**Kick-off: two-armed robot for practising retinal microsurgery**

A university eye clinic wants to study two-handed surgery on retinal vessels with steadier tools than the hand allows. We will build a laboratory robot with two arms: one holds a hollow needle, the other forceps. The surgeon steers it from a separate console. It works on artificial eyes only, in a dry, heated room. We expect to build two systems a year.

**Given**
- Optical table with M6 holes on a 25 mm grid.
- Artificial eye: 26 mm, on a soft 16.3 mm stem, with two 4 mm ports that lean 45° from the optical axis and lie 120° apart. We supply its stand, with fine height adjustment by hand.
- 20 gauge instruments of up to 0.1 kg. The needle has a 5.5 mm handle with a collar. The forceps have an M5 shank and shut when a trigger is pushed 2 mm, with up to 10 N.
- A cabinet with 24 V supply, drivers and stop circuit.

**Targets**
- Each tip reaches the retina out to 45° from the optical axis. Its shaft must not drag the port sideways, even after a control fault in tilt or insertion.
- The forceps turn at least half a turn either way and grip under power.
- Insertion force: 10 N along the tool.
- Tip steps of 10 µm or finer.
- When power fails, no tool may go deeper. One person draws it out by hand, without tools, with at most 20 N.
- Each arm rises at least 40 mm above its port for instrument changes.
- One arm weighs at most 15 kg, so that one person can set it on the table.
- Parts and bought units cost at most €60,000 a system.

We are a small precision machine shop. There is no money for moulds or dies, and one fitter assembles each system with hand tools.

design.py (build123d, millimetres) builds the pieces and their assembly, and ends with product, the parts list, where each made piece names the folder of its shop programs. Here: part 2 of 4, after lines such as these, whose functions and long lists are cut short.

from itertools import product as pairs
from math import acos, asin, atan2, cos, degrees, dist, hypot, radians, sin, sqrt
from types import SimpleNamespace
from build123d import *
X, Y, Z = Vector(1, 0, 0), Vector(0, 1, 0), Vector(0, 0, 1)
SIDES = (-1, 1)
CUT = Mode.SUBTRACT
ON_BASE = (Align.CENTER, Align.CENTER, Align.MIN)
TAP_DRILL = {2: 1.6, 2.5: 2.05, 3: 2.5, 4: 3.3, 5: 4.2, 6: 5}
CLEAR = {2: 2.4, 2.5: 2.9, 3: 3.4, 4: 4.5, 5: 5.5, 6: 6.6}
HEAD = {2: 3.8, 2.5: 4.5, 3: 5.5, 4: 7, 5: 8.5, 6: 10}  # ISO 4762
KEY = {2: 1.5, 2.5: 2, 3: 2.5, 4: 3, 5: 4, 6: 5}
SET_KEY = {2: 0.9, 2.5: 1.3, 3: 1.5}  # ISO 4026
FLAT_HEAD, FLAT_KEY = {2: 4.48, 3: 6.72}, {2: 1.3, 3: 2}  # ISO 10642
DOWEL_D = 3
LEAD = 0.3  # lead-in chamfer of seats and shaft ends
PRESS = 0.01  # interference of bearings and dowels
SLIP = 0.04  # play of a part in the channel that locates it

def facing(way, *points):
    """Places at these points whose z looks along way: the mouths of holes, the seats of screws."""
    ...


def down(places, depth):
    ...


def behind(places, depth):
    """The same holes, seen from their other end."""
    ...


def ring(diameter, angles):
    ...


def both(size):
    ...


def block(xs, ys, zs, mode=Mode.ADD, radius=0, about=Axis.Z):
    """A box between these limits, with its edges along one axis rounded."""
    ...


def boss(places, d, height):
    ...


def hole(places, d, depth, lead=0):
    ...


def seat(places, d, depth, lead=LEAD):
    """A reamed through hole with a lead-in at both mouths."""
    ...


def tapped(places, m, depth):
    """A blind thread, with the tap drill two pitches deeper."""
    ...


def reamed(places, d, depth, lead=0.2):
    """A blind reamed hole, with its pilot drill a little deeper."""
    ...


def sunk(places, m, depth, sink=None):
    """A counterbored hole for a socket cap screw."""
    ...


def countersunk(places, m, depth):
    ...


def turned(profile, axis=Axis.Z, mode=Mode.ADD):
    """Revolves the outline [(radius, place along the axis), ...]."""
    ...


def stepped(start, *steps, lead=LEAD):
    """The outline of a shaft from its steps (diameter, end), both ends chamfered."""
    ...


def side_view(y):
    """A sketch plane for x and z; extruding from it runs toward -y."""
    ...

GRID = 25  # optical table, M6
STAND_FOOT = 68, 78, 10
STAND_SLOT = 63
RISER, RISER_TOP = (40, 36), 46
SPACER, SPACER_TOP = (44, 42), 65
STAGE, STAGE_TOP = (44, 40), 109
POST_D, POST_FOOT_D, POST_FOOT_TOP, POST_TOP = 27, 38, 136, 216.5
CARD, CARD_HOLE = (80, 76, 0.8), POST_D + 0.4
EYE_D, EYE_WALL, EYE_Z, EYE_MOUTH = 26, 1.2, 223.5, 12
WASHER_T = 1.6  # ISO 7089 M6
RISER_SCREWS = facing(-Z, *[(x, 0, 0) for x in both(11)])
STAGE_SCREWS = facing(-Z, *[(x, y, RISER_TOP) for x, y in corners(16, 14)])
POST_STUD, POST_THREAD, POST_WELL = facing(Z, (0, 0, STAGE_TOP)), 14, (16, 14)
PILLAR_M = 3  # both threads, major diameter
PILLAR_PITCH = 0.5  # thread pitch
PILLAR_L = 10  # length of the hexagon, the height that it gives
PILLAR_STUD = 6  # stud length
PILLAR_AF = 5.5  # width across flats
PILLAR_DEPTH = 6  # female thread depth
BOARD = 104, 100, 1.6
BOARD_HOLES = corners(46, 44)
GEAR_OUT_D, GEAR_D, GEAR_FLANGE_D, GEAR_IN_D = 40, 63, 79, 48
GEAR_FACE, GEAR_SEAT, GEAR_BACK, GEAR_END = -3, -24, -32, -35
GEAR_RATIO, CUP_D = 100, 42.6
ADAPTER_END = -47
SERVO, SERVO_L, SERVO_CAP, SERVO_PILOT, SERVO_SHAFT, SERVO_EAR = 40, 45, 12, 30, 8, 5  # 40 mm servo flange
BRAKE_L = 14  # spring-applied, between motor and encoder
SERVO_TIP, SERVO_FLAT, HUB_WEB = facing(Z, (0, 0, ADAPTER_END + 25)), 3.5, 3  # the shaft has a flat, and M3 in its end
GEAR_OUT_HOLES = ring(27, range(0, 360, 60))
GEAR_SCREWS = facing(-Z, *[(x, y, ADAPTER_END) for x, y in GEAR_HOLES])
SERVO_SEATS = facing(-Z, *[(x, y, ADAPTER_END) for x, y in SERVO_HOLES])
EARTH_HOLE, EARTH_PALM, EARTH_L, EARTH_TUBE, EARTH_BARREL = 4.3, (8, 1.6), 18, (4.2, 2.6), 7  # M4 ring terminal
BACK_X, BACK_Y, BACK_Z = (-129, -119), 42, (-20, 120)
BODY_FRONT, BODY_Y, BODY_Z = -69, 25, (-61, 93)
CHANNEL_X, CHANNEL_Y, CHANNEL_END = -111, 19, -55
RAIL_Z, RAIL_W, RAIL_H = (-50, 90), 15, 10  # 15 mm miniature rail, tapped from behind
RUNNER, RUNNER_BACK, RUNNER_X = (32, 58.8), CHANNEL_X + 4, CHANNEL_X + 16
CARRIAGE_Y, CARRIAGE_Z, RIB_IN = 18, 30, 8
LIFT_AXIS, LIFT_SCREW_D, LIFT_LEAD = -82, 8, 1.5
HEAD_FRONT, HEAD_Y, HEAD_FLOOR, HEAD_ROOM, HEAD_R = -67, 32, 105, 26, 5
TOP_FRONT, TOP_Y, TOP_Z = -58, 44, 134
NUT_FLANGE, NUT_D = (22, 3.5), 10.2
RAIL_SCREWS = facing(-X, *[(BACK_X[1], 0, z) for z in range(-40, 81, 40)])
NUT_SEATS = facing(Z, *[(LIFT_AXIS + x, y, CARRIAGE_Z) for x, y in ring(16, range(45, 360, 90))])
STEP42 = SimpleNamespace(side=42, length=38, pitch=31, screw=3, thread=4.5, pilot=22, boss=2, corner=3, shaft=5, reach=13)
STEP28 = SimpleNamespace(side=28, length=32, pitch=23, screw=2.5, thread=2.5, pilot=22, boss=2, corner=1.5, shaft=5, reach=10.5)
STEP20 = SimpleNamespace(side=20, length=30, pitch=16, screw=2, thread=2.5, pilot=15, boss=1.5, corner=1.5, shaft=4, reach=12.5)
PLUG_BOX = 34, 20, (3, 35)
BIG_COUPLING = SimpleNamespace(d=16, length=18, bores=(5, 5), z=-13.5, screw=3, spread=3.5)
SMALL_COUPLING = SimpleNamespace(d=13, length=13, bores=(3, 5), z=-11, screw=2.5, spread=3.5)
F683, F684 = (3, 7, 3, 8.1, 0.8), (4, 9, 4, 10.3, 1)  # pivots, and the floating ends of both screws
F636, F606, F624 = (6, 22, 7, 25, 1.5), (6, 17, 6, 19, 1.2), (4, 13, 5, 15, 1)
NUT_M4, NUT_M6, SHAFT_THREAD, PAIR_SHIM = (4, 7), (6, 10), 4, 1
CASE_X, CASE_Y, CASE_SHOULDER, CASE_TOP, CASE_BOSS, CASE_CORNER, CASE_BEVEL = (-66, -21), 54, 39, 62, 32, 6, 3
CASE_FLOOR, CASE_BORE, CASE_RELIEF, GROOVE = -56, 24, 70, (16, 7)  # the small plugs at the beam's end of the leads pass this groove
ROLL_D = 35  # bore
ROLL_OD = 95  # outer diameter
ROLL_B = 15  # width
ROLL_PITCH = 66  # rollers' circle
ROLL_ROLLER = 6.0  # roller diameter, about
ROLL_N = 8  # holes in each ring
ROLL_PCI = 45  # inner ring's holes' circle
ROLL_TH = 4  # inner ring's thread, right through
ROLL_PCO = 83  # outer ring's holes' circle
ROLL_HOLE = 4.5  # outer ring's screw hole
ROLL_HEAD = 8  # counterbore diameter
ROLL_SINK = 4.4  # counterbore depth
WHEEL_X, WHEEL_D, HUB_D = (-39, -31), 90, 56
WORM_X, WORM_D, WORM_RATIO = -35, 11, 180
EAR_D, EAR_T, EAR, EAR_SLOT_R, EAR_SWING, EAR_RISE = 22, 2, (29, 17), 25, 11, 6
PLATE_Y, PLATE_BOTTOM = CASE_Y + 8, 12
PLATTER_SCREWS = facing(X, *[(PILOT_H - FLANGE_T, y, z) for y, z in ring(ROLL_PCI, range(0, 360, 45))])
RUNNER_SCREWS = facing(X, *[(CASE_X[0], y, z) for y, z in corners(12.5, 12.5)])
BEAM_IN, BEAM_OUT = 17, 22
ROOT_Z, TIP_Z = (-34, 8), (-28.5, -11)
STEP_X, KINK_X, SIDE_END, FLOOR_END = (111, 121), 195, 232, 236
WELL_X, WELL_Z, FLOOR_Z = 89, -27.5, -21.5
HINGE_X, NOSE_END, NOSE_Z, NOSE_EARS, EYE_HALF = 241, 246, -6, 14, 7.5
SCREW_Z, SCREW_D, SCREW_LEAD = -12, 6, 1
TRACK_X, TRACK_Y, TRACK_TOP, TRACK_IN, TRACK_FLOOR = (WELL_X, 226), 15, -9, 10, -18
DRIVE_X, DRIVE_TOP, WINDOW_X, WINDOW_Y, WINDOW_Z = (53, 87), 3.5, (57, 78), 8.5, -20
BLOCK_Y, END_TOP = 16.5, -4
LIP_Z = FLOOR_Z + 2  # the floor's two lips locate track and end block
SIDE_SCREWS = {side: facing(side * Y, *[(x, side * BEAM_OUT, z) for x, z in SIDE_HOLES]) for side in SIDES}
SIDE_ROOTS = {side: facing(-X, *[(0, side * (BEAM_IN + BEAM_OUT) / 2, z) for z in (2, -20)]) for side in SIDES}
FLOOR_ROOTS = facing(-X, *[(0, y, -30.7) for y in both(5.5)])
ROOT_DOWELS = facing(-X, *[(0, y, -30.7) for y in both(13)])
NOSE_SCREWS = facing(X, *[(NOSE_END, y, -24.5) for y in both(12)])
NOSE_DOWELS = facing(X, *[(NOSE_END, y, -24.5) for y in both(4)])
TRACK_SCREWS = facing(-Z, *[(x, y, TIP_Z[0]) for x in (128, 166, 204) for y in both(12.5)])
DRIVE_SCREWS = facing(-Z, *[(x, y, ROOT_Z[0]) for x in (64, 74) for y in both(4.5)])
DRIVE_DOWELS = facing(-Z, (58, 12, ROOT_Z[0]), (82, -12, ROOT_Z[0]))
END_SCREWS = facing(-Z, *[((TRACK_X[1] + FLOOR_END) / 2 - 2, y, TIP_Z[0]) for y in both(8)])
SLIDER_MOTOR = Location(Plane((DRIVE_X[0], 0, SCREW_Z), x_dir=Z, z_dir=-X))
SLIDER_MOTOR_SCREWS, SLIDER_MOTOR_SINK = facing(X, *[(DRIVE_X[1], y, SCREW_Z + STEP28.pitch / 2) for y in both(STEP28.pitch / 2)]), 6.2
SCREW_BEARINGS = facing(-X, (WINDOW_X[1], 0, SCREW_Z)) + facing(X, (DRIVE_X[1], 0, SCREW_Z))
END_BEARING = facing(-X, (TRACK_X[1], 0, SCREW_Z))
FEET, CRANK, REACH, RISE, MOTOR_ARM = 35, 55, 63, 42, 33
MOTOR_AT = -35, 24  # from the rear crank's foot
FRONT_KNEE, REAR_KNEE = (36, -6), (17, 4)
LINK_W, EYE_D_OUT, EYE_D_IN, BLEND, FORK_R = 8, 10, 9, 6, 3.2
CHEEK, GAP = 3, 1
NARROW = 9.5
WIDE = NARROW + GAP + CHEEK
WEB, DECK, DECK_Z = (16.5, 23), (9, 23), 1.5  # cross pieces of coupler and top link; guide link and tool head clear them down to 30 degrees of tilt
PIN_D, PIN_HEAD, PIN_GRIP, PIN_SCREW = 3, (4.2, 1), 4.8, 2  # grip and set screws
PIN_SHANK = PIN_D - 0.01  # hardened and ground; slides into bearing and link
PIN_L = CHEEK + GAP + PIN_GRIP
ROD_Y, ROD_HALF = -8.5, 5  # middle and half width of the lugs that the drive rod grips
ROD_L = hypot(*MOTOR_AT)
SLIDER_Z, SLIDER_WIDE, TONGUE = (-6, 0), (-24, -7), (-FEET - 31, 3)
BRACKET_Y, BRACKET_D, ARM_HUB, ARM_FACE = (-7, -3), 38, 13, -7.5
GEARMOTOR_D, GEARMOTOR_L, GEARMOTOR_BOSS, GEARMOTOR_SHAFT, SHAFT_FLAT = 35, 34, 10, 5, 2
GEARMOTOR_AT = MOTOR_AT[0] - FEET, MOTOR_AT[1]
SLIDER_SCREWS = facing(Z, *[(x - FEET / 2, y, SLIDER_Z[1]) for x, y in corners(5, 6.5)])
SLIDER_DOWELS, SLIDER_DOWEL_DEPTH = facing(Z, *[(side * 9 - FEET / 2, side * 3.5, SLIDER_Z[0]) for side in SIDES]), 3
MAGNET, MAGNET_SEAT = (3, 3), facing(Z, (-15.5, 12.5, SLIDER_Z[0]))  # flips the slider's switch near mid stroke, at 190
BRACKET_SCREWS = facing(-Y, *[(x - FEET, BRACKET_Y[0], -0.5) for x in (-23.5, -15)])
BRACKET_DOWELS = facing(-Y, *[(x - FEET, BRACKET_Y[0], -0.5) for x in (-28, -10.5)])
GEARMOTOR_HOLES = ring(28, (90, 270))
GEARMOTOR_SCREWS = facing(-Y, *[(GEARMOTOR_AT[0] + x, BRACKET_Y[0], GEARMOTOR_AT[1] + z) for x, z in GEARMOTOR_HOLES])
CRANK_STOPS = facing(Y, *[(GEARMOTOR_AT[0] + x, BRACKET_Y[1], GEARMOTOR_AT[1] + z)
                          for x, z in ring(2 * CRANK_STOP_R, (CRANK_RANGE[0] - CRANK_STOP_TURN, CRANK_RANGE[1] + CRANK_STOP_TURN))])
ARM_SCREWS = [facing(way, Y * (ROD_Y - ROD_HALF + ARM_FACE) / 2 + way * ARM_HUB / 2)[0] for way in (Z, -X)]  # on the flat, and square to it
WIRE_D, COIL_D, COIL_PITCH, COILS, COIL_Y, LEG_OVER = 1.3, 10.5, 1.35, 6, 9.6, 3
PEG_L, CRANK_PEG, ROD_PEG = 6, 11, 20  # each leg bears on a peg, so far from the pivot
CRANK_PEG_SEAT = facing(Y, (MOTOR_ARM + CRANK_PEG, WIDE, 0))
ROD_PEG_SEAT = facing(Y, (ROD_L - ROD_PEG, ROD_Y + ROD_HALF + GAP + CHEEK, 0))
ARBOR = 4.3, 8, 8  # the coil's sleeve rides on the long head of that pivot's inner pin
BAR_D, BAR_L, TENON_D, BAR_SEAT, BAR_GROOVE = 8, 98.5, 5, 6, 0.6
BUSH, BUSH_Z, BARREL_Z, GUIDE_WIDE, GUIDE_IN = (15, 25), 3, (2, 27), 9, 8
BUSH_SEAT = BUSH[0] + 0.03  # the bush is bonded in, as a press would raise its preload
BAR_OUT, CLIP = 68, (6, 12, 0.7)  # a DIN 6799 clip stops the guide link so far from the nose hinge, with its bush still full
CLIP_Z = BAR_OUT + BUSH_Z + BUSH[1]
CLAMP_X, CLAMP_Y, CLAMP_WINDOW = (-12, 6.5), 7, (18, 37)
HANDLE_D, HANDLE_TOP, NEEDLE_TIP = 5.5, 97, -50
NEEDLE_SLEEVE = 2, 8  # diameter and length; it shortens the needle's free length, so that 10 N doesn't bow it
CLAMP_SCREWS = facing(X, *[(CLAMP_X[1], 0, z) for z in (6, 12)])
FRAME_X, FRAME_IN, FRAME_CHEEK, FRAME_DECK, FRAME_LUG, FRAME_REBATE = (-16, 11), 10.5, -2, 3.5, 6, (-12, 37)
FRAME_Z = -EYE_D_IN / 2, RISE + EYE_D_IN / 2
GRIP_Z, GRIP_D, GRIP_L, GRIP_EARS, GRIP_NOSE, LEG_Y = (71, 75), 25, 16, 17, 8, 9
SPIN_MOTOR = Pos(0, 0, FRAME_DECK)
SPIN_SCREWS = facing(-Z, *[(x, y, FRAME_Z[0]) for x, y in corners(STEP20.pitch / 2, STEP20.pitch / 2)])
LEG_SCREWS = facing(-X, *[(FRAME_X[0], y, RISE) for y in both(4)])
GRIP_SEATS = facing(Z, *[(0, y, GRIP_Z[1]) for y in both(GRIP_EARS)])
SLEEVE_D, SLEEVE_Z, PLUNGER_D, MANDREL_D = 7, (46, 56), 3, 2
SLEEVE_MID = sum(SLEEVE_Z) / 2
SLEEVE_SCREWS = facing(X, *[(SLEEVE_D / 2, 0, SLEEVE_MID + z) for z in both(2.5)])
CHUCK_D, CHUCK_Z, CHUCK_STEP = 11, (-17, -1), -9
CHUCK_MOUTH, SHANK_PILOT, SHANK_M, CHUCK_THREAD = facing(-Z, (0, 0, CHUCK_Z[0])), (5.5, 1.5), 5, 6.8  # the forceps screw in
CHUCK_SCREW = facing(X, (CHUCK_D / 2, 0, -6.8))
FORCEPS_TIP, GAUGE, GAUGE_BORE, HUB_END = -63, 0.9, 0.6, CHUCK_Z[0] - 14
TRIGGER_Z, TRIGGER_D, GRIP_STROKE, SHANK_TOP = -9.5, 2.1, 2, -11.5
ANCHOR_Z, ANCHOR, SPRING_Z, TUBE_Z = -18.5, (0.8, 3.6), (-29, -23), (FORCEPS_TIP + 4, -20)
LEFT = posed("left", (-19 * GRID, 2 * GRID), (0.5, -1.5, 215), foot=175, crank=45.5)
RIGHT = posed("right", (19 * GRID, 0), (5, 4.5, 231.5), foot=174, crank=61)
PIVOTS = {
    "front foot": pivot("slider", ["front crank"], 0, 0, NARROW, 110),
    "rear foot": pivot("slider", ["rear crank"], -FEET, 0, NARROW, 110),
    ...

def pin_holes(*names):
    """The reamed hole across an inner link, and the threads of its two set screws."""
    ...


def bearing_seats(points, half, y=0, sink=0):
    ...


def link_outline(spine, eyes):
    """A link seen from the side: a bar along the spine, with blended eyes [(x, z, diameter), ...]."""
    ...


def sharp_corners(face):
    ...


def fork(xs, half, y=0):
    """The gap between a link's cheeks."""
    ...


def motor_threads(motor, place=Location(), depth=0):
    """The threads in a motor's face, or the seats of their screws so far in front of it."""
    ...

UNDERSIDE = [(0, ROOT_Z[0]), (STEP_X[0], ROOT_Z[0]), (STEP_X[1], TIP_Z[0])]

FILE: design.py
def make_beam_floor():
    with BuildPart() as floor:
        with BuildSketch(side_view(BEAM_IN)) as outline:
            Polygon(*UNDERSIDE, (FLOOR_END, TIP_Z[0]), (FLOOR_END, LIP_Z), (WELL_X, LIP_Z), (WELL_X, WELL_Z), (0, WELL_Z), align=None)
            fillet([v for v in outline.vertices() if v.X == STEP_X[1]], BLEND)
        extrude(amount=2 * BEAM_IN)
        block((WELL_X, FLOOR_END), both(TRACK_Y + SLIP / 2), (FLOOR_Z, LIP_Z), CUT)
        seat(DRIVE_DOWELS, DOWEL_D - PRESS, WELL_Z - ROOT_Z[0], 0.2)
        tapped(down(SIDE_SCREWS[-1] + SIDE_SCREWS[1], BEAM_OUT - BEAM_IN), 2.5, 6.5)
        tapped(FLOOR_ROOTS, 3, 8)
        hole(ROOT_DOWELS, DOWEL_D - PRESS, 7, 0.2)
        tapped(down(NOSE_SCREWS, NOSE_END - FLOOR_END), 3, 6)
        hole(down(NOSE_DOWELS, NOSE_END - FLOOR_END), DOWEL_D - PRESS, 7, 0.2)
        sunk(TRACK_SCREWS, 2.5, FLOOR_Z - TIP_Z[0])
        sunk(END_SCREWS, 2.5, FLOOR_Z - TIP_Z[0])
        sunk(DRIVE_SCREWS, 3, WELL_Z - ROOT_Z[0])
    return floor.part


def beam_side(side):
    thick = BEAM_OUT - BEAM_IN
    with BuildPart() as plate:
        with BuildSketch(side_view(max(side * BEAM_IN, side * BEAM_OUT))) as outline:
            Polygon(*UNDERSIDE, (SIDE_END, TIP_Z[0]), (SIDE_END, TIP_Z[1]), (KINK_X, TIP_Z[1]), (0, ROOT_Z[1]), align=None)
            fillet([v for v in outline.vertices() if v.X in (STEP_X[1], KINK_X)], BLEND)
        extrude(amount=thick)
        sunk(SIDE_SCREWS[side], 2.5, thick)
        tapped(SIDE_ROOTS[side], 2.5, 7.5)
    return plate.part


def make_beam_side_a():
    return beam_side(-1)


def make_beam_side_b():
    return beam_side(1)


def make_nose():
    with BuildPart() as nose:
        with BuildSketch(side_view(BEAM_IN)):
            with Locations((HINGE_X, 0)):
                Circle(EYE_D_OUT / 2)
                Rectangle(NOSE_END - FLOOR_END, -TIP_Z[0], align=(Align.CENTER, Align.MAX))
        extrude(amount=2 * BEAM_IN)
        block((FLOOR_END, NOSE_END), both(EYE_HALF + GAP), (NOSE_Z, 20), CUT, FORK_R, Axis.X)
        for side in SIDES:
            block((FLOOR_END, NOSE_END), (side * NOSE_EARS, side * BEAM_IN), (NOSE_Z, 20), CUT)
        bearing_seats([(HINGE_X, 0)], NOSE_EARS, sink=NOSE_EARS - EYE_HALF - GAP - CHEEK)
        sunk(NOSE_SCREWS, 3, NOSE_END - FLOOR_END)
        seat(NOSE_DOWELS, DOWEL_D, NOSE_END - FLOOR_END, 0.2)
    return nose.part


def make_drive_block():
    with BuildPart() as drive:
        block(DRIVE_X, both(BLOCK_Y), (WELL_Z, DRIVE_TOP))
        block(WINDOW_X, both(WINDOW_Y), (WINDOW_Z, DRIVE_TOP), CUT, 3.2)
        hole([SLIDER_MOTOR], STEP28.pilot, STEP28.boss + 0.5, LEAD)
        hole([SLIDER_MOTOR], F624[3] + 0.6, WINDOW_X[1] - DRIVE_X[0])  # the way in for the inner bearing, and its flange's face
        hole(SCREW_BEARINGS[1:], F624[1] - PRESS, DRIVE_X[1] - WINDOW_X[1], 0.2)
        sunk(SLIDER_MOTOR_SCREWS, STEP28.screw, DRIVE_X[1] - DRIVE_X[0], SLIDER_MOTOR_SINK)
        hole(down(DRIVE_SCREWS, WELL_Z - ROOT_Z[0]), 3, WINDOW_Z - WELL_Z)
        reamed(down(DRIVE_DOWELS, WELL_Z - ROOT_Z[0]), DOWEL_D, 5)
    return drive.part


def make_end_block():
    with BuildPart() as end:
        block((TRACK_X[1], FLOOR_END), both(TRACK_Y), (FLOOR_Z, END_TOP))
        hole(END_BEARING, F684[1] - PRESS, FLOOR_END - TRACK_X[1], 0.2)
        tapped(down(END_SCREWS, FLOOR_Z - TIP_Z[0]), 2.5, 6.5)
    return end.part


# ================================================================ made pieces: linkage
def make_slider():
    r = EYE_D_IN / 2
    with BuildPart() as slider:
        for near, xs, top in ((-NARROW, (-FEET - r, r), SLIDER_Z[1]), (BRACKET_Y[1], (TONGUE[0], -FEET), TONGUE[1])):  # bar, tongue
            with BuildSketch(side_view(NARROW)) as outline:
                Polygon((xs[0], SLIDER_Z[0]), (xs[1], SLIDER_Z[0]), (xs[1], top), (xs[0], top), align=None)
                with Locations(*[(x, 0) for x in (-FEET, 0) if x <= xs[1]]):
                    Circle(r)
                fillet([v for v in sharp_corners(outline.face()) if xs[0] + 1 < v.X < xs[1] - 1], FORK_R + 1)
            extrude(amount=NARROW - near)
        block(SLIDER_WIDE, both(BLOCK_Y), SLIDER_Z)
        pin_holes("front foot", "rear foot")
        sunk(SLIDER_SCREWS, 2.5, -SLIDER_Z[0])
        hole(behind(MAGNET_SEAT, 0), MAGNET[0] + 0.1, -SLIDER_Z[0])
        hole(down(BRACKET_SCREWS, BRACKET_Y[1] - BRACKET_Y[0]), 3, NARROW - BRACKET_Y[1])
        hole(down(BRACKET_DOWELS, BRACKET_Y[1] - BRACKET_Y[0]), DOWEL_D - PRESS, NARROW - BRACKET_Y[1], 0.2)
        hole(behind(SLIDER_DOWELS, 0), DOWEL_D - PRESS, EYE_D_IN)
    return slider.part


def make_motor_bracket():
    x, z = GEARMOTOR_AT
    thick, toe = BRACKET_Y[1] - BRACKET_Y[0], -FEET - 7.5
    with BuildPart() as bracket:
        with BuildSketch(side_view(BRACKET_Y[1])) as outline:
            with Locations(GEARMOTOR_AT):
                Circle(BRACKET_D / 2)
            Polygon((TONGUE[0], z), (TONGUE[0], SLIDER_Z[0]), (toe, SLIDER_Z[0]), (toe, 5), (x + 15, z + 7), align=None)
            fillet([v for v in sharp_corners(outline.face()) if v.Y > 0], 4)
        extrude(amount=thick)
        hole(facing(Y, (x, BRACKET_Y[1], z)), GEARMOTOR_BOSS, thick, LEAD)
        hole(BRACKET_SCREWS, CLEAR[3], thick)
        countersunk(GEARMOTOR_SCREWS, 3, thick)
        seat(BRACKET_DOWELS, DOWEL_D, thick, 0.2)
        seat(CRANK_STOPS, DOWEL_D - PRESS, thick, 0.2)
    return bracket.part


def make_motor_arm():
    near, far = ROD_Y - ROD_HALF, ROD_Y + ROD_HALF
    with BuildPart() as arm:
        extrude(side_view(far) * link_outline([(0, 0), (MOTOR_ARM, 0)], [(0, 0, ARM_HUB), (MOTOR_ARM, 0, EYE_D_IN)]), far - near)
        block((-ARM_HUB, MOTOR_ARM - 8), (ARM_FACE, far), both(ARM_HUB), CUT)  # passes over the motor bracket
        seat(facing(-Y, (0, near, 0)), GEARMOTOR_SHAFT, ARM_FACE - near)
        hole(ARM_SCREWS, 3, ARM_HUB / 2)
        pin_holes("arm tip")
    return arm.part


def make_drive_rod():
    half = ROD_HALF + GAP + CHEEK
    eyes = [(0, 0), (ROD_L, 0)]
    with BuildPart() as rod:
        extrude(side_view(ROD_Y + half) * link_outline(eyes, [(*eye, EYE_D_OUT) for eye in eyes]), 2 * half)
        fork((-20, 18), half - CHEEK, ROD_Y)
        fork((ROD_L - 16, ROD_L + 20), half - CHEEK, ROD_Y)
        bearing_seats(eyes, half, ROD_Y)
        reamed(ROD_PEG_SEAT, DOWEL_D - PRESS, PEG_L / 2)
    return rod.part


def make_front_crank():
    eyes = [(0, 0), (CRANK, 0)]
    with BuildPart() as crank:
        extrude(side_view(WIDE) * link_outline([eyes[0], FRONT_KNEE, eyes[1]], [(*eye, EYE_D_OUT) for eye in eyes]), 2 * WIDE)
        fork((-20, 10), WIDE - CHEEK)
        fork((25, CRANK + 20), WIDE - CHEEK)  # the bar swings into this gap
        bearing_seats(eyes, WIDE)
    return crank.part


def make_rear_crank():
    eyes = [(0, 0, EYE_D_OUT), (MOTOR_ARM, 0, EYE_D_IN), (CRANK, 0, EYE_D_IN)]
    lug, window = ROD_Y + ROD_HALF, (19, CRANK - 7)
    with BuildPart() as crank:
        extrude(side_view(WIDE) * link_outline([(0, 0), REAR_KNEE, (MOTOR_ARM, 0), (CRANK, 0)], eyes), 2 * WIDE)
        fork((-20, 10), WIDE - CHEEK)
        block(window, (lug, WIDE - CHEEK), both(20), CUT, FORK_R)
        bearing_seats([(0, 0)], WIDE)
        hole(facing(Y, (MOTOR_ARM, WIDE, 0)), ARBOR[0], CHEEK, 0.2)  # carries the end of the arbor pin
        hole(CRANK_PEG_SEAT, DOWEL_D - PRESS, PEG_L, 0.2)
        pin_holes("crank lug", "crank top")
    return crank.part


def spring_wire(crank):
    """The crank spring at this crank angle: where its coil starts and how far it winds (degrees), and the lengths of its legs."""
    off = (COIL_D + WIRE_D + DOWEL_D) / 2
    start = degrees(acos(off / CRANK_PEG))
    end = degrees(atan2(MOTOR_AT[1], MOTOR_AT[0])) - crank - degrees(acos(off / ROD_PEG))
    return start, 360 * COILS + end - start, [sqrt(peg ** 2 - off ** 2) + LEG_OVER for peg in (CRANK_PEG, ROD_PEG)]


def crank_spring(crank):
    """Both arms have the same spring; each is drawn as it sits."""
    start, wound, legs = spring_wire(crank)
    height = COIL_PITCH * wound / 360
    with BuildPart() as spring:
        coil = Edge.make_helix(COIL_PITCH, height, COIL_D / 2).rotate(Axis.Z, start)
        ends = [Plane(coil @ k, z_dir=(side * Y).rotate(Axis.Z, start + k * wound)) for k, side in enumerate(SIDES)]
        with BuildSketch(ends[0]):
            Circle(WIRE_D / 2)
        sweep(path=coil, is_frenet=True)
        for face, leg in zip(spring.faces().filter_by(GeomType.PLANE).sort_by(Axis.Z), legs):
            extrude(face, leg)
    return spring.part


def make_left_crank_spring():
    return crank_spring(LEFT.crank)


def make_right_crank_spring():
    return crank_spring(RIGHT.crank)


def ladder(web, *stations):
    """Two cheeks with a bearing at each station, and one cross piece."""
    half, eyes = WIDE + GAP + CHEEK, [(x, 0) for x in stations]
    extrude(side_view(half) * link_outline([eyes[0], eyes[-1]], [(*eye, EYE_D_OUT) for eye in eyes]), 2 * half)
    fork((stations[0] - 20, web[0]), half - CHEEK)
    fork((web[1], stations[-1] + 20), half - CHEEK)
    bearing_seats(eyes, half)


def make_coupler():
    with BuildPart() as coupler:
        ladder(WEB, -FEET, 0, REACH)
    return coupler.part


def make_top_link():
    with BuildPart() as link:
        ladder(DECK, 0, REACH)
        block((0, REACH), both(WIDE + GAP), (-LINK_W, DECK_Z), CUT)  # the guide link's barrel passes under the cross piece
    return link.part


def make_guide_link():
    r = EYE_D_IN / 2
    with BuildPart() as guide:
        with BuildSketch(side_view(WIDE)):
            SlotCenterPoint((0, RISE / 2), (0, RISE), EYE_D_IN)
        extrude(amount=2 * WIDE)
        for side in SIDES:  # room for the front crank's cheeks
            block(both(r), (side * NARROW, side * WIDE), (-r, GUIDE_WIDE), CUT)
        block(both(NARROW), both(NARROW), BARREL_Z)
        block(both(r), both(r), (-r, BARREL_Z[0]), CUT)
        block(both(r), both(GUIDE_IN), (BARREL_Z[1], RISE + r), CUT)
        hole(facing(Z, (0, 0, BARREL_Z[1])), BUSH_SEAT, BARREL_Z[1] - BUSH_Z, LEAD)
        hole(facing(Z, (0, 0, BUSH_Z)), BAR_D + 0.6, BUSH_Z - BARREL_Z[0])
        pin_holes("middle", "guide top")
    return guide.part


def make_bar_eye():
    with BuildPart() as eye:
        with BuildSketch(side_view(EYE_HALF)):
            Circle(EYE_D_IN / 2)
            Rectangle(EYE_D_IN, BAR_SEAT, align=(Align.CENTER, Align.MIN))
        extrude(amount=2 * EYE_HALF)
        hole(facing(Z, (0, 0, BAR_SEAT)), TENON_D, BAR_SEAT + EYE_D_IN / 2, LEAD)
        pin_holes("nose")
    return eye.part


def pivot_pin(length, head=PIN_HEAD):
    with BuildPart() as pin:
        turned(stepped(-length, (PIN_SHANK, 0), head))
    return pin.part


def make_pivot_pin():
    return pivot_pin(PIN_L)


def make_long_pivot_pin():
    return pivot_pin(PIN_L + GAP + CHEEK)


def make_arbor_pin():
    return pivot_pin(PIN_L, (ARBOR[0] - SLIP, WIDE - ROD_Y - ROD_HALF - GAP - CHEEK))


# ================================================================ made pieces: tool heads
def make_tool_clamp():
    with BuildPart() as clamp:
        block(CLAMP_X, both(CLAMP_Y), FRAME_Z, radius=2, about=Axis.Y)
        boss(facing(Y, (0, -WIDE, 0), (0, -WIDE, RISE)), EYE_D_IN, 2 * WIDE)
        block((0, CLAMP_X[1]), both(CLAMP_Y), CLAMP_WINDOW, CUT)  # from here up the handle lies in an open groove
        block((0, CLAMP_X[1]), both(3.5), (CLAMP_WINDOW[1], FRAME_Z[1]), CUT)
        seat(facing(Z, (0, 0, FRAME_Z[1])), HANDLE_D, FRAME_Z[1] - FRAME_Z[0])
        hole(CLAMP_SCREWS, 3, CLAMP_X[1])
        pin_holes("head foot", "head top")
    return clamp.part


def make_needle_sleeve():
    top = FRAME_Z[0] - 9  # the handle's end
    with BuildPart() as sleeve:
        turned(stepped(top - NEEDLE_SLEEVE[1], (NEEDLE_SLEEVE[0], top)))
        hole(facing(Z, (0, 0, top)), GAUGE + SLIP, NEEDLE_SLEEVE[1])
    return sleeve.part


def make_head_frame():
    with BuildPart() as frame:
        with BuildSketch(side_view(WIDE)):
            Polygon((FRAME_X[0], FRAME_Z[0] + 4), (FRAME_X[0] + 4, FRAME_Z[0]), (FRAME_X[1], FRAME_Z[0]), (FRAME_X[1], FRAME_DECK),
                    (FRAME_CHEEK, FRAME_DECK), (FRAME_CHEEK, RISE - EYE_D_IN / 2), (0, RISE - EYE_D_IN / 2), (0, FRAME_Z[1]),
                    (FRAME_REBATE[0], FRAME_Z[1]), FRAME_REBATE, (FRAME_X[0], FRAME_REBATE[1]), align=None)
            with Locations((0, RISE)):
                Circle(EYE_D_IN / 2)
        extrude(amount=2 * WIDE)
        block((-FRAME_IN, FRAME_X[1]), both(FRAME_IN), (FRAME_DECK, RISE - EYE_D_IN / 2), CUT, FORK_R, Axis.X)  # the spin motor's bed
        block((-FRAME_IN, FRAME_X[1]), both(WIDE), (FRAME_DECK, FRAME_DECK + 2 * FORK_R), CUT)  # the cutter runs out here
        block((-FRAME_LUG, FRAME_X[1]), both(FRAME_LUG), (FRAME_DECK, FRAME_Z[1]), CUT)
        hole([SPIN_MOTOR], STEP20.pilot, FRAME_DECK - FRAME_Z[0])
        block((0, FRAME_X[1]), both(2.5), (FRAME_Z[0], FRAME_DECK), CUT)  # its shaft goes in sideways
        hole(SPIN_SCREWS, CLEAR[2], FRAME_DECK - FRAME_Z[0])
        hole(down(LEG_SCREWS, FRAME_REBATE[0] - FRAME_X[0]), 2.5, -FRAME_LUG - FRAME_REBATE[0] + 3)
        pin_holes("head foot", "head top")
        hole(behind(PIVOTS["head foot"].screws, 0), CLEAR[PIN_SCREW], FRAME_X[1] - EYE_D_IN / 2)  # the way to the lower set screws
    return frame.part


def eared_outline(d, ear):
    with BuildSketch() as outline:
        Circle(d / 2)
        with Locations((0, -GRIP_EARS), (0, GRIP_EARS)):
            Circle(ear / 2)
        for side in SIDES:
            slope = degrees(acos((d - ear) / 2 / GRIP_EARS))
            (ax, ay), (bx, by) = ring(d, [90 - slope])[0], ring(ear, [90 - slope])[0]
            Polygon((-ax, ay), (ax, ay), (bx, GRIP_EARS + by), (-bx, GRIP_EARS + by), align=None, rotation=90 + 90 * side)
    return outline.sketch


def make_grip_bracket():
    thick = GRIP_Z[1] - GRIP_Z[0]
    with BuildPart() as bracket:
        with BuildSketch(Plane.XY.offset(GRIP_Z[0])) as outline:
            add(eared_outline(GRIP_D, 8))
            Rectangle(-FRAME_X[0], 2 * LEG_Y, align=(Align.MAX, Align.CENTER))
            fillet([v for v in sharp_corners(outline.face()) if v.X > FRAME_X[0] + 1], BLEND)
        extrude(amount=thick)
        block((FRAME_X[0], FRAME_REBATE[0]), both(LEG_Y), (FRAME_REBATE[1], GRIP_Z[0]))
        hole(facing(Z, (0, 0, GRIP_Z[1])), GRIP_NOSE + 2, thick, LEAD)
        hole(GRIP_SEATS, 2.5, thick)
        hole(LEG_SCREWS, CLEAR[2.5], FRAME_REBATE[0] - FRAME_X[0])
    return bracket.part


def make_mandrel():
    with BuildPart() as mandrel:
        turned(stepped(TRIGGER_Z, (MANDREL_D, SLEEVE_MID)))
    return mandrel.part


def make_mandrel_sleeve():
    with BuildPart() as sleeve:
        turned(stepped(SLEEVE_Z[0], (SLEEVE_D, SLEEVE_Z[1])))
        hole(facing(Z, (0, 0, SLEEVE_Z[1])), PLUNGER_D, SLEEVE_Z[1] - SLEEVE_MID)
        hole(facing(Z, (0, 0, SLEEVE_Z[1])), MANDREL_D + 0.02, SLEEVE_Z[1] - SLEEVE_Z[0])
        hole(SLEEVE_SCREWS, 2, SLEEVE_D)
    return sleeve.part


def make_forceps_coupling():
    with BuildPart() as chuck:
        turned(stepped(CHUCK_Z[0], (CHUCK_D, CHUCK_Z[1])))
        hole(facing(Z, (0, 0, CHUCK_Z[1])), STEP20.shaft, CHUCK_Z[1] - CHUCK_Z[0], LEAD)
        hole(CHUCK_MOUTH, TAP_DRILL[SHANK_M], CHUCK_STEP - CHUCK_Z[0])
        hole(CHUCK_MOUTH, SHANK_M, CHUCK_THREAD)
        hole(CHUCK_MOUTH, *SHANK_PILOT, LEAD)
        hole(CHUCK_SCREW, 2.5, CHUCK_D / 2)
    return chuck.part


# ================================================================ made pieces: eye stand and board
def make_stand_foot():
    with BuildPart() as foot:
        block(both(STAND_FOOT[0] / 2), both(STAND_FOOT[1] / 2), (0, STAND_FOOT[2]), radius=2)
        with BuildSketch():
            with Locations((0, -GRID), (0, GRID)):
                SlotOverall(STAND_SLOT, CLEAR[6])
        extrude(amount=STAND_FOOT[2], mode=CUT)
        sunk(RISER_SCREWS, 5, STAND_FOOT[2])
    return foot.part


def make_stand_riser():
    with BuildPart() as riser:
        block(both(RISER[0] / 2), both(RISER[1] / 2), (STAND_FOOT[2], RISER_TOP))
        hole(RISER_SCREWS, CLEAR[5], RISER_TOP)
    return riser.part


def make_stand_spacer():
    with BuildPart() as spacer:
        block(both(SPACER[0] / 2), both(SPACER[1] / 2), (RISER_TOP, SPACER_TOP))
        tapped(down(RISER_SCREWS, RISER_TOP), 5, 11)
        sunk(STAGE_SCREWS, 3, SPACER_TOP - RISER_TOP, 5)
    return spacer.part


def make_eye_post():
    mouth = EYE_D / 2 / cos(radians(45)) - (EYE_Z - POST_TOP)  # of the 90 degree cup that the eye lies in
    with BuildPart() as post:
        turned(stepped(STAGE_TOP, (POST_FOOT_D, POST_FOOT_TOP), (POST_D, POST_TOP), lead=0.5))
        hole(facing(Z, (0, 0, POST_TOP)), *POST_WELL, mouth - POST_WELL[0] / 2)
        tapped(behind(POST_STUD, 0), 6, POST_THREAD)
    return post.part


def make_card():
    with BuildPart() as card:
        with BuildSketch():
            Rectangle(CARD[0], CARD[1])
            Circle(CARD_HOLE / 2, mode=CUT)
        extrude(amount=CARD[2])
    return card.part


def make_interface_board():
    with BuildPart() as board:
        with BuildSketch():
            Rectangle(BOARD[0], BOARD[1])
            with Locations(*BOARD_HOLES):
                Circle(1.6, mode=CUT)
        extrude(amount=BOARD[2])
    return board.part


# ================================================================ bought: fasteners and bearings
def socket(z, key, depth):
    add(Solid.extrude(Face(Wire.make_polygon([(x, y, z) for x, y in ring(key / cos(radians(30)), range(0, 360, 60))])), -Z * depth), mode=CUT)


def make_cap_screw(m, length):
    with BuildPart() as screw:
        turned(stepped(-length, (m, 0), (HEAD[m], m), lead=0.1 * m))
        socket(m, KEY[m], 0.55 * m)
    return screw.part


def make_flat_screw(m, length):
    with BuildPart() as screw:
        turned([(0, -length), (0.4 * m, -length), (m / 2, 0.1 * m - length), (m / 2, (m - FLAT_HEAD[m]) / 2), (FLAT_HEAD[m] / 2, 0), (0, 0)])
        socket(0, FLAT_KEY[m], 0.43 * m)
    return screw.part


def make_set_screw(m, length):
    with BuildPart() as screw:
        turned([(0, -length), (0.38 * m, -length), (m / 2, 0.12 * m - length), (m / 2, 0), (0, 0)])
        socket(0, SET_KEY[m], 0.39 * length)
    return screw.part


def make_stud(m, length):
    with BuildPart() as stud:
        turned(stepped(-length, (m, 0), lead=0.1 * m))
    return stud.part


def make_thin_nut(m, across):
    with BuildPart() as nut:
        with BuildSketch():
            RegularPolygon(across / 2, 6, major_radius=False)
            Circle(m / 2, mode=CUT)
        extrude(amount=m / 2)
    return nut.part


def make_e_clip():  # its three lugs are drawn as one
    groove, outside, thick = CLIP
    with BuildPart() as clip:
        with BuildSketch():
            Circle(outside / 2)
            Circle(groove / 2, mode=CUT)
            Rectangle(outside, 0.88 * groove, align=(Align.MIN, Align.CENTER), mode=CUT)
        extrude(amount=thick)
    return clip.part


def make_washer():
    with BuildPart() as washer:
        turned([(3.2, 0), (6, 0), (6, WASHER_T), (3.2, WASHER_T)])
    return washer.part


def make_o_ring(bore, cord):
    with BuildPart() as seal:
        Torus((bore + cord) / 2, cord / 2)
    return seal.part


def make_magnet():
    with BuildPart() as magnet:
        turned(stepped(0, MAGNET, lead=0.15))
    return magnet.part


def make_dowel(length, d=DOWEL_D):
    with BuildPart() as dowel:
        turned(stepped(0, (d, length)))
    return dowel.part


def make_sleeve(bore, d, length):
    with BuildPart() as sleeve:
        turned([(bore / 2, 0), (d / 2, 0), (d / 2, length), (bore / 2, length)])
    return sleeve.part


def make_shim(shaft, d, thick):
    return make_sleeve(shaft + SLIP, d, thick)

def make_earth_terminal():
    (width, thick), end = EARTH_PALM, EARTH_L - EARTH_PALM[0] / 2
    mouth = facing(X, (end, 0, EARTH_TUBE[0] / 2))
    with BuildPart() as lug:
        Cylinder(width / 2, thick, align=ON_BASE)
        block((0, end - EARTH_BARREL + 1), both(EARTH_TUBE[0] / 2 - 0.5), (0, thick))
        boss(behind(mouth, 0), EARTH_TUBE[0], EARTH_BARREL)
        hole(mouth, EARTH_TUBE[1], EARTH_BARREL - 1.5)
        hole([Pos(0, 0, thick)], EARTH_HOLE, thick)
    return lug.part


def make_pillar_standoff():
    up, down = (Align.CENTER, Align.CENTER, Align.MIN), (Align.CENTER, Align.CENTER, Align.MAX)
    with BuildPart() as standoff:
        Cylinder(0.59 * PILLAR_AF, PILLAR_L, align=up)
        chamfer(standoff.edges().filter_by(GeomType.CIRCLE), 0.08 * PILLAR_AF)  # turned ends, which cut the hexagon's corners
        with BuildSketch():
            RegularPolygon(PILLAR_AF / 2, 6, major_radius=False, rotation=30)
        extrude(amount=PILLAR_L, mode=Mode.INTERSECT)
        with Locations((0, 0, PILLAR_L)):
            Cylinder(PILLAR_M / 2, PILLAR_DEPTH, align=down, mode=Mode.SUBTRACT)  # female thread, at its major diameter
        Cylinder(PILLAR_M / 2 - 0.65 * PILLAR_PITCH, 1.5 * PILLAR_PITCH, align=down)  # undercut
        with Locations((0, 0, -1.5 * PILLAR_PITCH)):
            Cylinder(PILLAR_M / 2, PILLAR_STUD - 1.5 * PILLAR_PITCH, align=down)  # stud
        chamfer(standoff.edges().group_by(Axis.Z)[0], 0.6 * PILLAR_PITCH)
    return standoff.part


def make_outer_ring(size):
    """Of a flanged bearing, with its shields; the flange lies on z = 0."""
    bore, d, width, flange, lip = size
    race, low = bore / 2 + (d - bore) / 6 + 0.05, lip - width
    with BuildPart() as outer:
        turned([(race, low + 0.3), (d / 2 - 0.5, low + 0.3), (d / 2 - 0.5, low), (d / 2, low), (d / 2, 0), (flange / 2, 0), (flange / 2, lip),
                (d / 2 - 0.5, lip), (d / 2 - 0.5, lip - 0.3), (race, lip - 0.3)])
    return outer.part


def make_inner_ring(size):
    bore, d, width, _, lip = size
    race = bore / 2 + (d - bore) / 6
    with BuildPart() as inner:
        turned([(bore / 2, lip - width), (race, lip - width), (race, lip), (bore / 2, lip)])
        chamfer(inner.edges().filter_by(GeomType.CIRCLE).group_by(SortBy.RADIUS)[0], 0.15)
    return inner.part


def make_roll_outer_ring():
    p, h, c = ROLL_PITCH / 2, ROLL_ROLLER * 0.707, ROLL_B / 2
    with BuildPart() as ring:
        with BuildSketch(Plane.XZ):
            with BuildLine():  # the V is the rollers' track
                Polyline((p + 0.25, 0), (ROLL_OD / 2, 0), (ROLL_OD / 2, ROLL_B), (p + 0.25, ROLL_B), (p + 0.25, c + h), (p + 0.25 + h, c), (p + 0.25, c - h), close=True)
            make_face()
        revolve(axis=Axis.Z)
        chamfer(ring.edges().filter_by(GeomType.CIRCLE).group_by(SortBy.RADIUS)[-1], ROLL_B * 0.05)
        with Locations((0, 0, ROLL_B)):
            with PolarLocations(ROLL_PCO / 2, ROLL_N):
                CounterBoreHole(ROLL_HOLE / 2, ROLL_HEAD / 2, ROLL_SINK)
    return ring.part


def make_roll_inner_ring():
    p, h, c = ROLL_PITCH / 2, ROLL_ROLLER * 0.707, ROLL_B / 2
    with BuildPart() as ring:
        with BuildSketch(Plane.XZ):
            with BuildLine():  # the row of crossed rollers is drawn as one ridge on this ring
                Polyline((ROLL_D / 2, 0), (p - 0.25, 0), (p - 0.25, c - h), (p, c - h), (p + h, c), (p, c + h), (p - 0.25, c + h), (p - 0.25, ROLL_B), (ROLL_D / 2, ROLL_B), close=True)
            make_face()
        revolve(axis=Axis.Z)
        chamfer(ring.edges().filter_by(GeomType.CIRCLE).group_by(SortBy.RADIUS)[0], ROLL_B * 0.05)
        with PolarLocations(ROLL_PCI / 2, ROLL_N):
            Cylinder(ROLL_TH / 2, 2 * ROLL_B, mode=Mode.SUBTRACT)  # tapped through
    return ring.part


def spline_section():
    """The bar with its two ball tracks."""
    with BuildSketch() as section:
        Circle(BAR_D / 2)
        with Locations(*[(0, y) for y in both(BAR_D / 2 - BAR_GROOVE + sqrt(2))]):
            Rectangle(2, 2, rotation=45, mode=CUT)
    return section.sketch


def make_bar():
    with BuildPart() as bar:
        turned(stepped(BAR_SEAT, (BAR_D + 0.2, BAR_L), lead=0.6))
        extrude(spline_section(), BAR_L, mode=Mode.INTERSECT)
        turned(stepped(-3, (TENON_D - 0.03, BAR_SEAT + 1)))
        top = CLIP_Z + CLIP[2] + SLIP
        turned([(CLIP[0] / 2, CLIP_Z), (BAR_D, CLIP_Z), (BAR_D, top), (CLIP[0] / 2, top)], mode=CUT)
    return bar.part


def make_ball_bush():
    """Its rows of balls are drawn as ridges that fill the bar's tracks."""
    with BuildPart() as bush:
        turned(stepped(BUSH_Z, (BUSH[0], BUSH_Z + BUSH[1])))
        extrude(spline_section(), BAR_L, mode=CUT)
    return bush.part


# ================================================================ bought: gearing, screws and guides
def make_gear_housing():
    """Circular spline and the output bearing's outer ring."""
    r, cup = GEAR_OUT_D / 2 + 0.05, CUP_D / 2 + 0.1
    with BuildPart() as housing:
        turned([(r, GEAR_FACE), (GEAR_D / 2, GEAR_FACE), (GEAR_D / 2, GEAR_SEAT), (GEAR_FLANGE_D / 2, GEAR_SEAT), (GEAR_FLANGE_D / 2, GEAR_BACK),
                (GEAR_IN_D / 2, GEAR_BACK), (GEAR_IN_D / 2, GEAR_END), (cup, GEAR_END), (cup, GEAR_SEAT), (cup + 3, GEAR_SEAT), (cup + 3, -12),
                (r, -12), (r, -10), (r + 2.5, -7.5), (r, -5)])
        hole(GEAR_SCREWS, CLEAR[4], GEAR_SEAT - ADAPTER_END)
    return housing.part


GEAR_THREADS = facing(Z, *[(x, y, 0) for x, y in GEAR_OUT_HOLES])


def make_gear_output():
    """Flexspline on the output flange."""
    r, cup = GEAR_OUT_D / 2, CUP_D / 2
    with BuildPart() as output:
        turned([(0, 0), (r - LEAD, 0), (r, -LEAD), (r, -5), (r + 2.5, -7.5), (r, -10), (r, -12.5), (cup, -12.5), (cup, GEAR_END + 1),
                (cup - 0.8, GEAR_END + 1), (cup - 0.8, -13.5), (0, -13.5)])
        hole(GEAR_THREADS, 5, 8)
    return output.part


def flatted_shaft(d, flat, zs, mode=Mode.ADD):
    shaft = Solid.make_cylinder(d / 2, zs[1] - zs[0], Plane((0, 0, zs[0])))
    add(shaft - Solid.make_box(d, d, zs[1] - zs[0], Plane((flat, -d / 2, zs[0]))), mode=mode)


def make_wave_generator():
    """It slides onto the servo's flatted shaft, and a screw draws its web against the shaft's end."""
    tip = SERVO_TIP[0].position.Z
    with BuildPart() as generator:
        turned(stepped(GEAR_END - 4, (18, GEAR_END + 1), (CUP_D - 1.8, GEAR_SEAT), (14, tip + HUB_WEB)))
        flatted_shaft(SERVO_SHAFT + 0.02, SERVO_FLAT + 0.01, (GEAR_END - 4, tip), CUT)
        hole(down(SERVO_TIP, -HUB_WEB), CLEAR[3], HUB_WEB)
    return generator.part


def make_worm_wheel():
    with BuildPart() as wheel:
        turned(stepped(CASE_FLOOR + ROLL_B, (HUB_D, WHEEL_X[0]), (WHEEL_D - 0.2, WHEEL_X[1])), Axis.X)
        hole(facing(X, (WHEEL_X[1], 0, 0)), ROLL_D, ROLL_B, LEAD)
        hole(PLATTER_SCREWS, CLEAR[4], -CASE_FLOOR)
    return wheel.part


WORM_NUT, LIFT_SHAFT_NUT, SCREW_NUT = CASE_BOSS + EAR_T + F606[4], HEAD_FLOOR + F636[4], WINDOW_X[1] - F624[4]
WORM_SHOULDER, WORM_END = WORM_NUT - F606[2], WORM_NUT + SHAFT_THREAD


def key_socket(end, d):
    """The hexagon in a shaft's free end, which holds it while its nut is tightened."""
    with Locations(*end):
        socket(0, d / 2, d / 2 + 0.5)


def make_worm():
    end = PLATE_Y + BIG_COUPLING.z - 0.5
    with BuildPart() as worm:
        turned(stepped(-WORM_END, (F606[0], PAIR_SHIM - WORM_SHOULDER), (8, -12), (WORM_D, 12), (8, WORM_SHOULDER), (F606[0], WORM_END), (5, end)))
        key_socket(facing(-Z, (0, 0, -WORM_END)), F606[0])
    return worm.part


def make_lift_screw():
    end, shoulder = BODY_Z[0] - F684[4], BODY_Z[1] - F636[4]
    with BuildPart() as screw:
        turned(stepped(end, (F684[0] + PRESS / 2, CHANNEL_END - 2), (LIFT_SCREW_D, shoulder), (F636[0], LIFT_SHAFT_NUT + SHAFT_THREAD),
                       (5, TOP_Z + BIG_COUPLING.z - 0.5)))
        key_socket(facing(-Z, (0, 0, end)), F684[0])
    return screw.part


def make_lift_nut():
    top = CARRIAGE_Z + NUT_FLANGE[1]
    with BuildPart() as nut:
        boss(facing(Z, (LIFT_AXIS, 0, CARRIAGE_Z)), *NUT_FLANGE)
        boss(facing(-Z, (LIFT_AXIS, 0, CARRIAGE_Z)), NUT_D, 12)
        hole(facing(Z, (LIFT_AXIS, 0, top)), LIFT_SCREW_D + 0.06, 20)
        hole(down(NUT_SEATS, -NUT_FLANGE[1]), CLEAR[3], NUT_FLANGE[1])
    return nut.part


def rail_section(play, zs, mode=Mode.ADD):
    w = RAIL_W / 2 + play
    half = [(0, w), (4.5, w), (5.8, w - 1.2), (6.8, w - 1.2), (8, w), (RAIL_H + play, w)]
    points = [(CHANNEL_X + x, y, zs[0]) for x, y in half + [(x, -y) for x, y in reversed(half)]]
    extrude(Face(Wire.make_polygon(points)), zs[1] - zs[0], dir=Z, mode=mode)


RAIL_THREADS = down(RAIL_SCREWS, CHANNEL_X - BACK_X[1])
RUNNER_THREADS = down(RUNNER_SCREWS, CASE_X[0] - RUNNER_X)


def make_lift_rail():
    with BuildPart() as rail:
        rail_section(0, RAIL_Z)
        hole(RAIL_THREADS, 4, 8)
    return rail.part


def make_lift_runner():
    with BuildPart() as runner:
        block((RUNNER_BACK, RUNNER_X), both(RUNNER[0] / 2), both(21.7))
        block((RUNNER_BACK, RUNNER_X - 0.6), both(RUNNER[0] / 2 - 0.5), both(RUNNER[1] / 2), radius=3, about=Axis.X)
        rail_section(0.05, both(RUNNER[1]), CUT)
        hole(RUNNER_THREADS, 3, 4)
    return runner.part


def track_channel(play, xs, top, mode):
    w = TRACK_IN - play
    half = [(w, TRACK_FLOOR + play), (w, SCREW_Z - 1.5), (w + 1.2, SCREW_Z), (w, SCREW_Z + 1.5), (w, top)]
    points = [(xs[0], y, z) for y, z in half + [(-y, z) for y, z in reversed(half)]]
    extrude(Face(Wire.make_polygon(points)), xs[1] - xs[0], dir=X, mode=mode)


TRACK_THREADS = down(TRACK_SCREWS, FLOOR_Z - TIP_Z[0])
NUT_BLOCK_THREADS = down(SLIDER_SCREWS, -SLIDER_Z[0])
NUT_BLOCK = -FEET + 2, -2
WIPERS = Pos(NUT_BLOCK[0], 0, 0) * Rot(0, 0, 180), Pos(NUT_BLOCK[1], 0, 0)
WIPER_NECK, WIPER_D, WIPER_L = facing(-X, (0, 0, SCREW_Z))[0], 8.5, 2


def make_slider_track():
    with BuildPart() as track:
        block(TRACK_X, both(TRACK_Y), (FLOOR_Z, TRACK_TOP))
        track_channel(0, TRACK_X, TRACK_TOP, CUT)
        hole(TRACK_THREADS, 2.5, 6.7)
    return track.part


def make_nut_block():
    with BuildPart() as nut:
        track_channel(0.05, NUT_BLOCK, SLIDER_Z[0], Mode.ADD)
        hole(facing(X, (NUT_BLOCK[1], 0, SCREW_Z)), SCREW_D + 0.06, FEET)
        hole(NUT_BLOCK_THREADS, 2.5, 5.7)
        hole(SLIDER_DOWELS, DOWEL_D, SLIDER_DOWEL_DEPTH, 0.2)
        hole(behind([place * WIPER_NECK for place in WIPERS], 0), WIPER_D - 2 * PRESS, WIPER_L)
    return nut.part


def make_nut_wiper():
    with BuildPart() as wiper:
        track_channel(0.2, (0, 2), SLIDER_Z[0] - 0.3, Mode.ADD)
        boss([WIPER_NECK], WIPER_D, WIPER_L)
        hole(facing(X, (2, 0, SCREW_Z)), SCREW_D + 0.2, 2 + WIPER_L)
    return wiper.part


def make_ball_screw():
    shoulder, end = DRIVE_X[1] + F624[4], TRACK_X[1] + 4
    with BuildPart() as screw:
        turned(stepped(DRIVE_X[0] - SMALL_COUPLING.z + 0.5, (3, SCREW_NUT - SHAFT_THREAD), (F624[0], shoulder), (5.5, shoulder + 2),
                       (SCREW_D, TRACK_X[1] - 2), (F684[0], end)), Axis.X)
        key_socket(facing(X, (end, 0, 0)), F684[0])
    return screw.part


def coupling_screws(size):
    return facing(X, *[(size.d / 2, 0, size.z + z) for z in both(size.spread)])


def make_coupling(size):
    """A beam coupling, placed from its motor's face."""
    low, high = size.z - size.length / 2, size.z + size.length / 2
    with BuildPart() as coupling:
        turned(stepped(low, (size.d, size.z - 1), (size.d - 1, size.z + 1), (size.d, high)))
        hole(facing(-Z, (0, 0, low)), size.bores[0], size.length / 2, LEAD)
        hole(facing(Z, (0, 0, high)), size.bores[1], size.length / 2, LEAD)
        hole(coupling_screws(size), size.screw, size.d / 2)
    return coupling.part


# ================================================================ bought: motors
def motor_block(side, corner, zs):
    box = Solid.make_box(side, side, zs[1] - zs[0], Plane((-side / 2, -side / 2, zs[0])))
    add(box.chamfer(corner, None, box.edges().filter_by(Axis.Z)))


def make_servo():
    with BuildPart() as servo:
        motor_block(SERVO, 3, (ADAPTER_END - SERVO_L, ADAPTER_END))
        boss(facing(Z, (0, 0, ADAPTER_END)), SERVO_PILOT, 2.5)
        hole(down(SERVO_SEATS, -SERVO_L), 9.5, SERVO_L - SERVO_EAR)
        hole(down(SERVO_SEATS, -SERVO_L), CLEAR[4], SERVO_L)
        hole(facing(Z, (0, 0, ADAPTER_END + 2.5)), SERVO_SHAFT + 0.06, 10)
        hole(facing(Z, (0, 0, ADAPTER_END - 5)), 20.4, 32)
    return servo.part


BRAKE_END = ADAPTER_END - SERVO_L - BRAKE_L


def make_servo_brake():
    with BuildPart() as brake:
        turned(stepped(BRAKE_END, (SERVO - 4, BRAKE_END + BRAKE_L)))
    return brake.part


def make_servo_encoder():
    with BuildPart() as cap:
        turned(stepped(BRAKE_END - SERVO_CAP, (SERVO - 4, BRAKE_END), lead=1))
    return cap.part


def make_servo_rotor():
    with BuildPart() as rotor:
        turned(stepped(ADAPTER_END - 36.9, (20, ADAPTER_END - 5.1), (SERVO_SHAFT, GEAR_END - 5)))
        flatted_shaft(SERVO_SHAFT, SERVO_FLAT, (GEAR_END - 5, SERVO_TIP[0].position.Z))
        tapped(SERVO_TIP, 3, 6)
    return rotor.part


def make_stepper(size):
    """End caps and stator, with four threads in the face."""
    with BuildPart() as case:
        motor_block(size.side, size.corner, (0, size.length / 5))
        motor_block(size.side - 0.4, size.corner * 2, (size.length / 5, size.length * 4 / 5))
        motor_block(size.side, size.corner, (size.length * 4 / 5, size.length))
        boss(facing(-Z, (0, 0, 0)), size.pilot, size.boss)
        hole(facing(Z, (0, 0, size.length)), size.shaft + 0.06, size.length + size.boss)
        hole(facing(Z, (0, 0, size.length - 6)), size.side / 2 + 0.4, size.length - 12)
        tapped(motor_threads(size), size.screw, size.thread)
    return case.part


def make_stepper_rotor(size, tail, bore=0):
    with BuildPart() as rotor:
        turned(stepped(-size.reach, (size.shaft, 6.1), (size.side / 2, size.length - 6.1), (size.shaft, size.length + tail)))
        if bore:
            hole(facing(Z, (0, 0, size.length + tail)), bore, size.length + tail + size.reach)
    return rotor.part


SLIDER_PLUG = 6, 7, 3.5  # along the motor, across, high: four poles at 1.25 mm


def make_slider_plug():
    with BuildPart() as plug:
        block((STEP28.side / 2, STEP28.side / 2 + SLIDER_PLUG[2]), both(SLIDER_PLUG[1] / 2), (1, 1 + SLIDER_PLUG[0]))
    return plug.part


def make_spin_plug():
    with BuildPart() as plug:
        block((STEP20.side / 2, STEP20.side / 2 + 3), both(4), (STEP20.length - 6, STEP20.length))
    return plug.part


CAN_PLUG = 4, 3.5  # height and thickness of the 1.25 mm plugs on crank and grip motor


def make_can_plug(d, z, poles):
    """A keyed socket with its plug, on the +x side of a round motor."""
    with BuildPart() as plug:
        block((d / 2 - 2, d / 2 + CAN_PLUG[0]), both(0.625 * poles + 1), (z - CAN_PLUG[1] / 2, z + CAN_PLUG[1] / 2))
        Cylinder(d / 2, 2 * z, align=ON_BASE, mode=CUT)
    return plug.part


DSUB = 8.2, 4, 6, 2  # shell of the 9-pin D-sub: half length, half width, height, corner
HOOD = (16, 4), (16, 16), (11, 26), (11, 34), (13, 36), (13, 41), (12, 42)  # half of its outline
BOX_MID = -STEP42.side / 2 - PLUG_BOX[1] / 2
LIFT_PLUG = Pos(0, BOX_MID, PLUG_BOX[2][1])
WORM_PLUG = Pos(0, -STEP42.side / 2 - PLUG_BOX[1], sum(PLUG_BOX[2]) / 2) * Rot(90, 0, 0) * Rot(0, 0, 90)


def make_plug_box(mouth):
    """The motor's terminal box with its 9-pin D-sub socket."""
    with BuildPart() as box:
        block(both(PLUG_BOX[0] / 2), (BOX_MID - PLUG_BOX[1] / 2, BOX_MID + PLUG_BOX[1] / 2), PLUG_BOX[2], radius=1.5)
        with Locations(mouth):
            block(both(DSUB[0]), both(DSUB[1]), (0, DSUB[2]), radius=DSUB[3])
    return box.part


def make_dsub_plug():
    with BuildPart() as plug:
        with BuildSketch(side_view(7.5)):
            Polygon(*HOOD, *[(-x, z) for x, z in reversed(HOOD)], align=None)
        extrude(amount=15)
        block(both(9), both(4.8), (0, 4), radius=2.5)
        block(both(DSUB[0] - PRESS), both(DSUB[1] - PRESS), (0, DSUB[2]), CUT, DSUB[3] - PRESS)
        hole(facing(Y, (0, 7.5, 33)) + facing(-Y, (0, -7.5, 33)), 5, 2)
    return plug.part


GEARMOTOR = Location(Plane((GEARMOTOR_AT[0], BRACKET_Y[1], GEARMOTOR_AT[1]), x_dir=X, z_dir=Y))
GEARMOTOR_THREADS = facing(-Z, *[(x, y, 0) for x, y in GEARMOTOR_HOLES])
CRANK_PLUG, CRANK_PLUG_Z, GRIP_PLUG_Z = GEARMOTOR * Rot(0, 0, 165), 26, GRIP_Z[1] + 10


def make_gearmotor():
    r = GEARMOTOR_D / 2
    with BuildPart() as motor:
        turned([(0, -2), (GEARMOTOR_BOSS / 2, -2), (GEARMOTOR_BOSS / 2, 0), (r, 0), (r, 12), (r - 0.5, 12), (r - 0.5, 13), (r, 13),
                (r, GEARMOTOR_L - 3), (r - 0.5, GEARMOTOR_L - 3), (r - 0.5, GEARMOTOR_L), (3, GEARMOTOR_L), (3, GEARMOTOR_L - 1), (0, GEARMOTOR_L - 1)])
        hole(facing(-Z, (0, 0, -2)), GEARMOTOR_SHAFT + 0.06, 10)
        hole(GEARMOTOR_THREADS, 3, 5)
        hole(facing(X, (r, 0, 21)), 2.5, 1)  # the can's vent
    return motor.part


def make_gearmotor_bush():
    with BuildPart() as bush:
        turned([(1, GEARMOTOR_L - 1), (3, GEARMOTOR_L - 1), (3, GEARMOTOR_L + 0.5), (1, GEARMOTOR_L + 0.5)])
    return bush.part


def make_gearmotor_shaft():
    end = ROD_Y - ROD_HALF - 0.5
    with BuildPart() as shaft:
        turned(stepped(end, (GEARMOTOR_SHAFT, BRACKET_Y[1] + 7.9)), Axis.Y)
        block(both(3), (end, BRACKET_Y[0]), (SHAFT_FLAT, 3), CUT)
    return shaft.part


def make_grip_motor():
    with BuildPart() as motor:
        extrude(Plane.XY.offset(GRIP_Z[1]) * eared_outline(GRIP_D, 7), 1)
        turned(stepped(GRIP_Z[0] - 8, (GRIP_NOSE, GRIP_Z[1] - 3), (GRIP_NOSE + 2, GRIP_Z[1]), (GRIP_D - 0.4, GRIP_Z[1] + GRIP_L + 1)))
        hole(down(GRIP_SEATS, -1), CLEAR[2.5], 1)
        hole(facing(-Z, (0, 0, SLEEVE_MID)), PLUNGER_D + 0.06, 60)
    return motor.part


def make_grip_plunger():
    with BuildPart() as plunger:
        turned(stepped(SLEEVE_MID, (PLUNGER_D, GRIP_Z[1] + GRIP_L + 4)))
    return plunger.part


# ================================================================ bought: instruments, switches, connectors, rig
def make_needle_handle():
    with BuildPart() as handle:
        turned(stepped(FRAME_Z[0] - 9, (4, FRAME_Z[0] - 6), (8.5, FRAME_Z[0]), (HANDLE_D - 0.02, HANDLE_TOP)))
    return handle.part


def make_needle():
    with BuildPart() as needle:
        boss(facing(Z, (0, 0, NEEDLE_TIP)), GAUGE, FRAME_Z[0] - 9 - NEEDLE_TIP)
        hole(facing(-Z, (0, 0, NEEDLE_TIP)), GAUGE - 0.3, -NEEDLE_TIP)
        split(bisect_by=Plane((0, 0, NEEDLE_TIP + 1), z_dir=(2, 0, 1)))  # the bevel
    return needle.part


ANCHOR_END = facing(Y, (0, ANCHOR[1] / 2, ANCHOR_Z))
SHANK_THREAD = [Pos(0, 0, SHANK_TOP)], SHANK_M, SHANK_TOP - CHUCK_Z[0] - SHANK_PILOT[1]


def make_forceps_hub():
    with BuildPart() as hub:
        turned(stepped(HUB_END, (4, CHUCK_Z[0] - 7.5), (13, CHUCK_Z[0] - 3.5), (6.5, CHUCK_Z[0]),
                       (SHANK_PILOT[0] - 0.02, CHUCK_Z[0] + SHANK_PILOT[1] - 0.2), (SHANK_M, SHANK_TOP)))
        hole([Pos(0, 0, SHANK_TOP)], TRIGGER_D + 0.1, SHANK_TOP - SPRING_Z[0])
        hole([Pos(0, 0, SHANK_TOP)], GAUGE + 0.04, SHANK_TOP - HUB_END)
        hole(ANCHOR_END, *ANCHOR)
    return hub.part
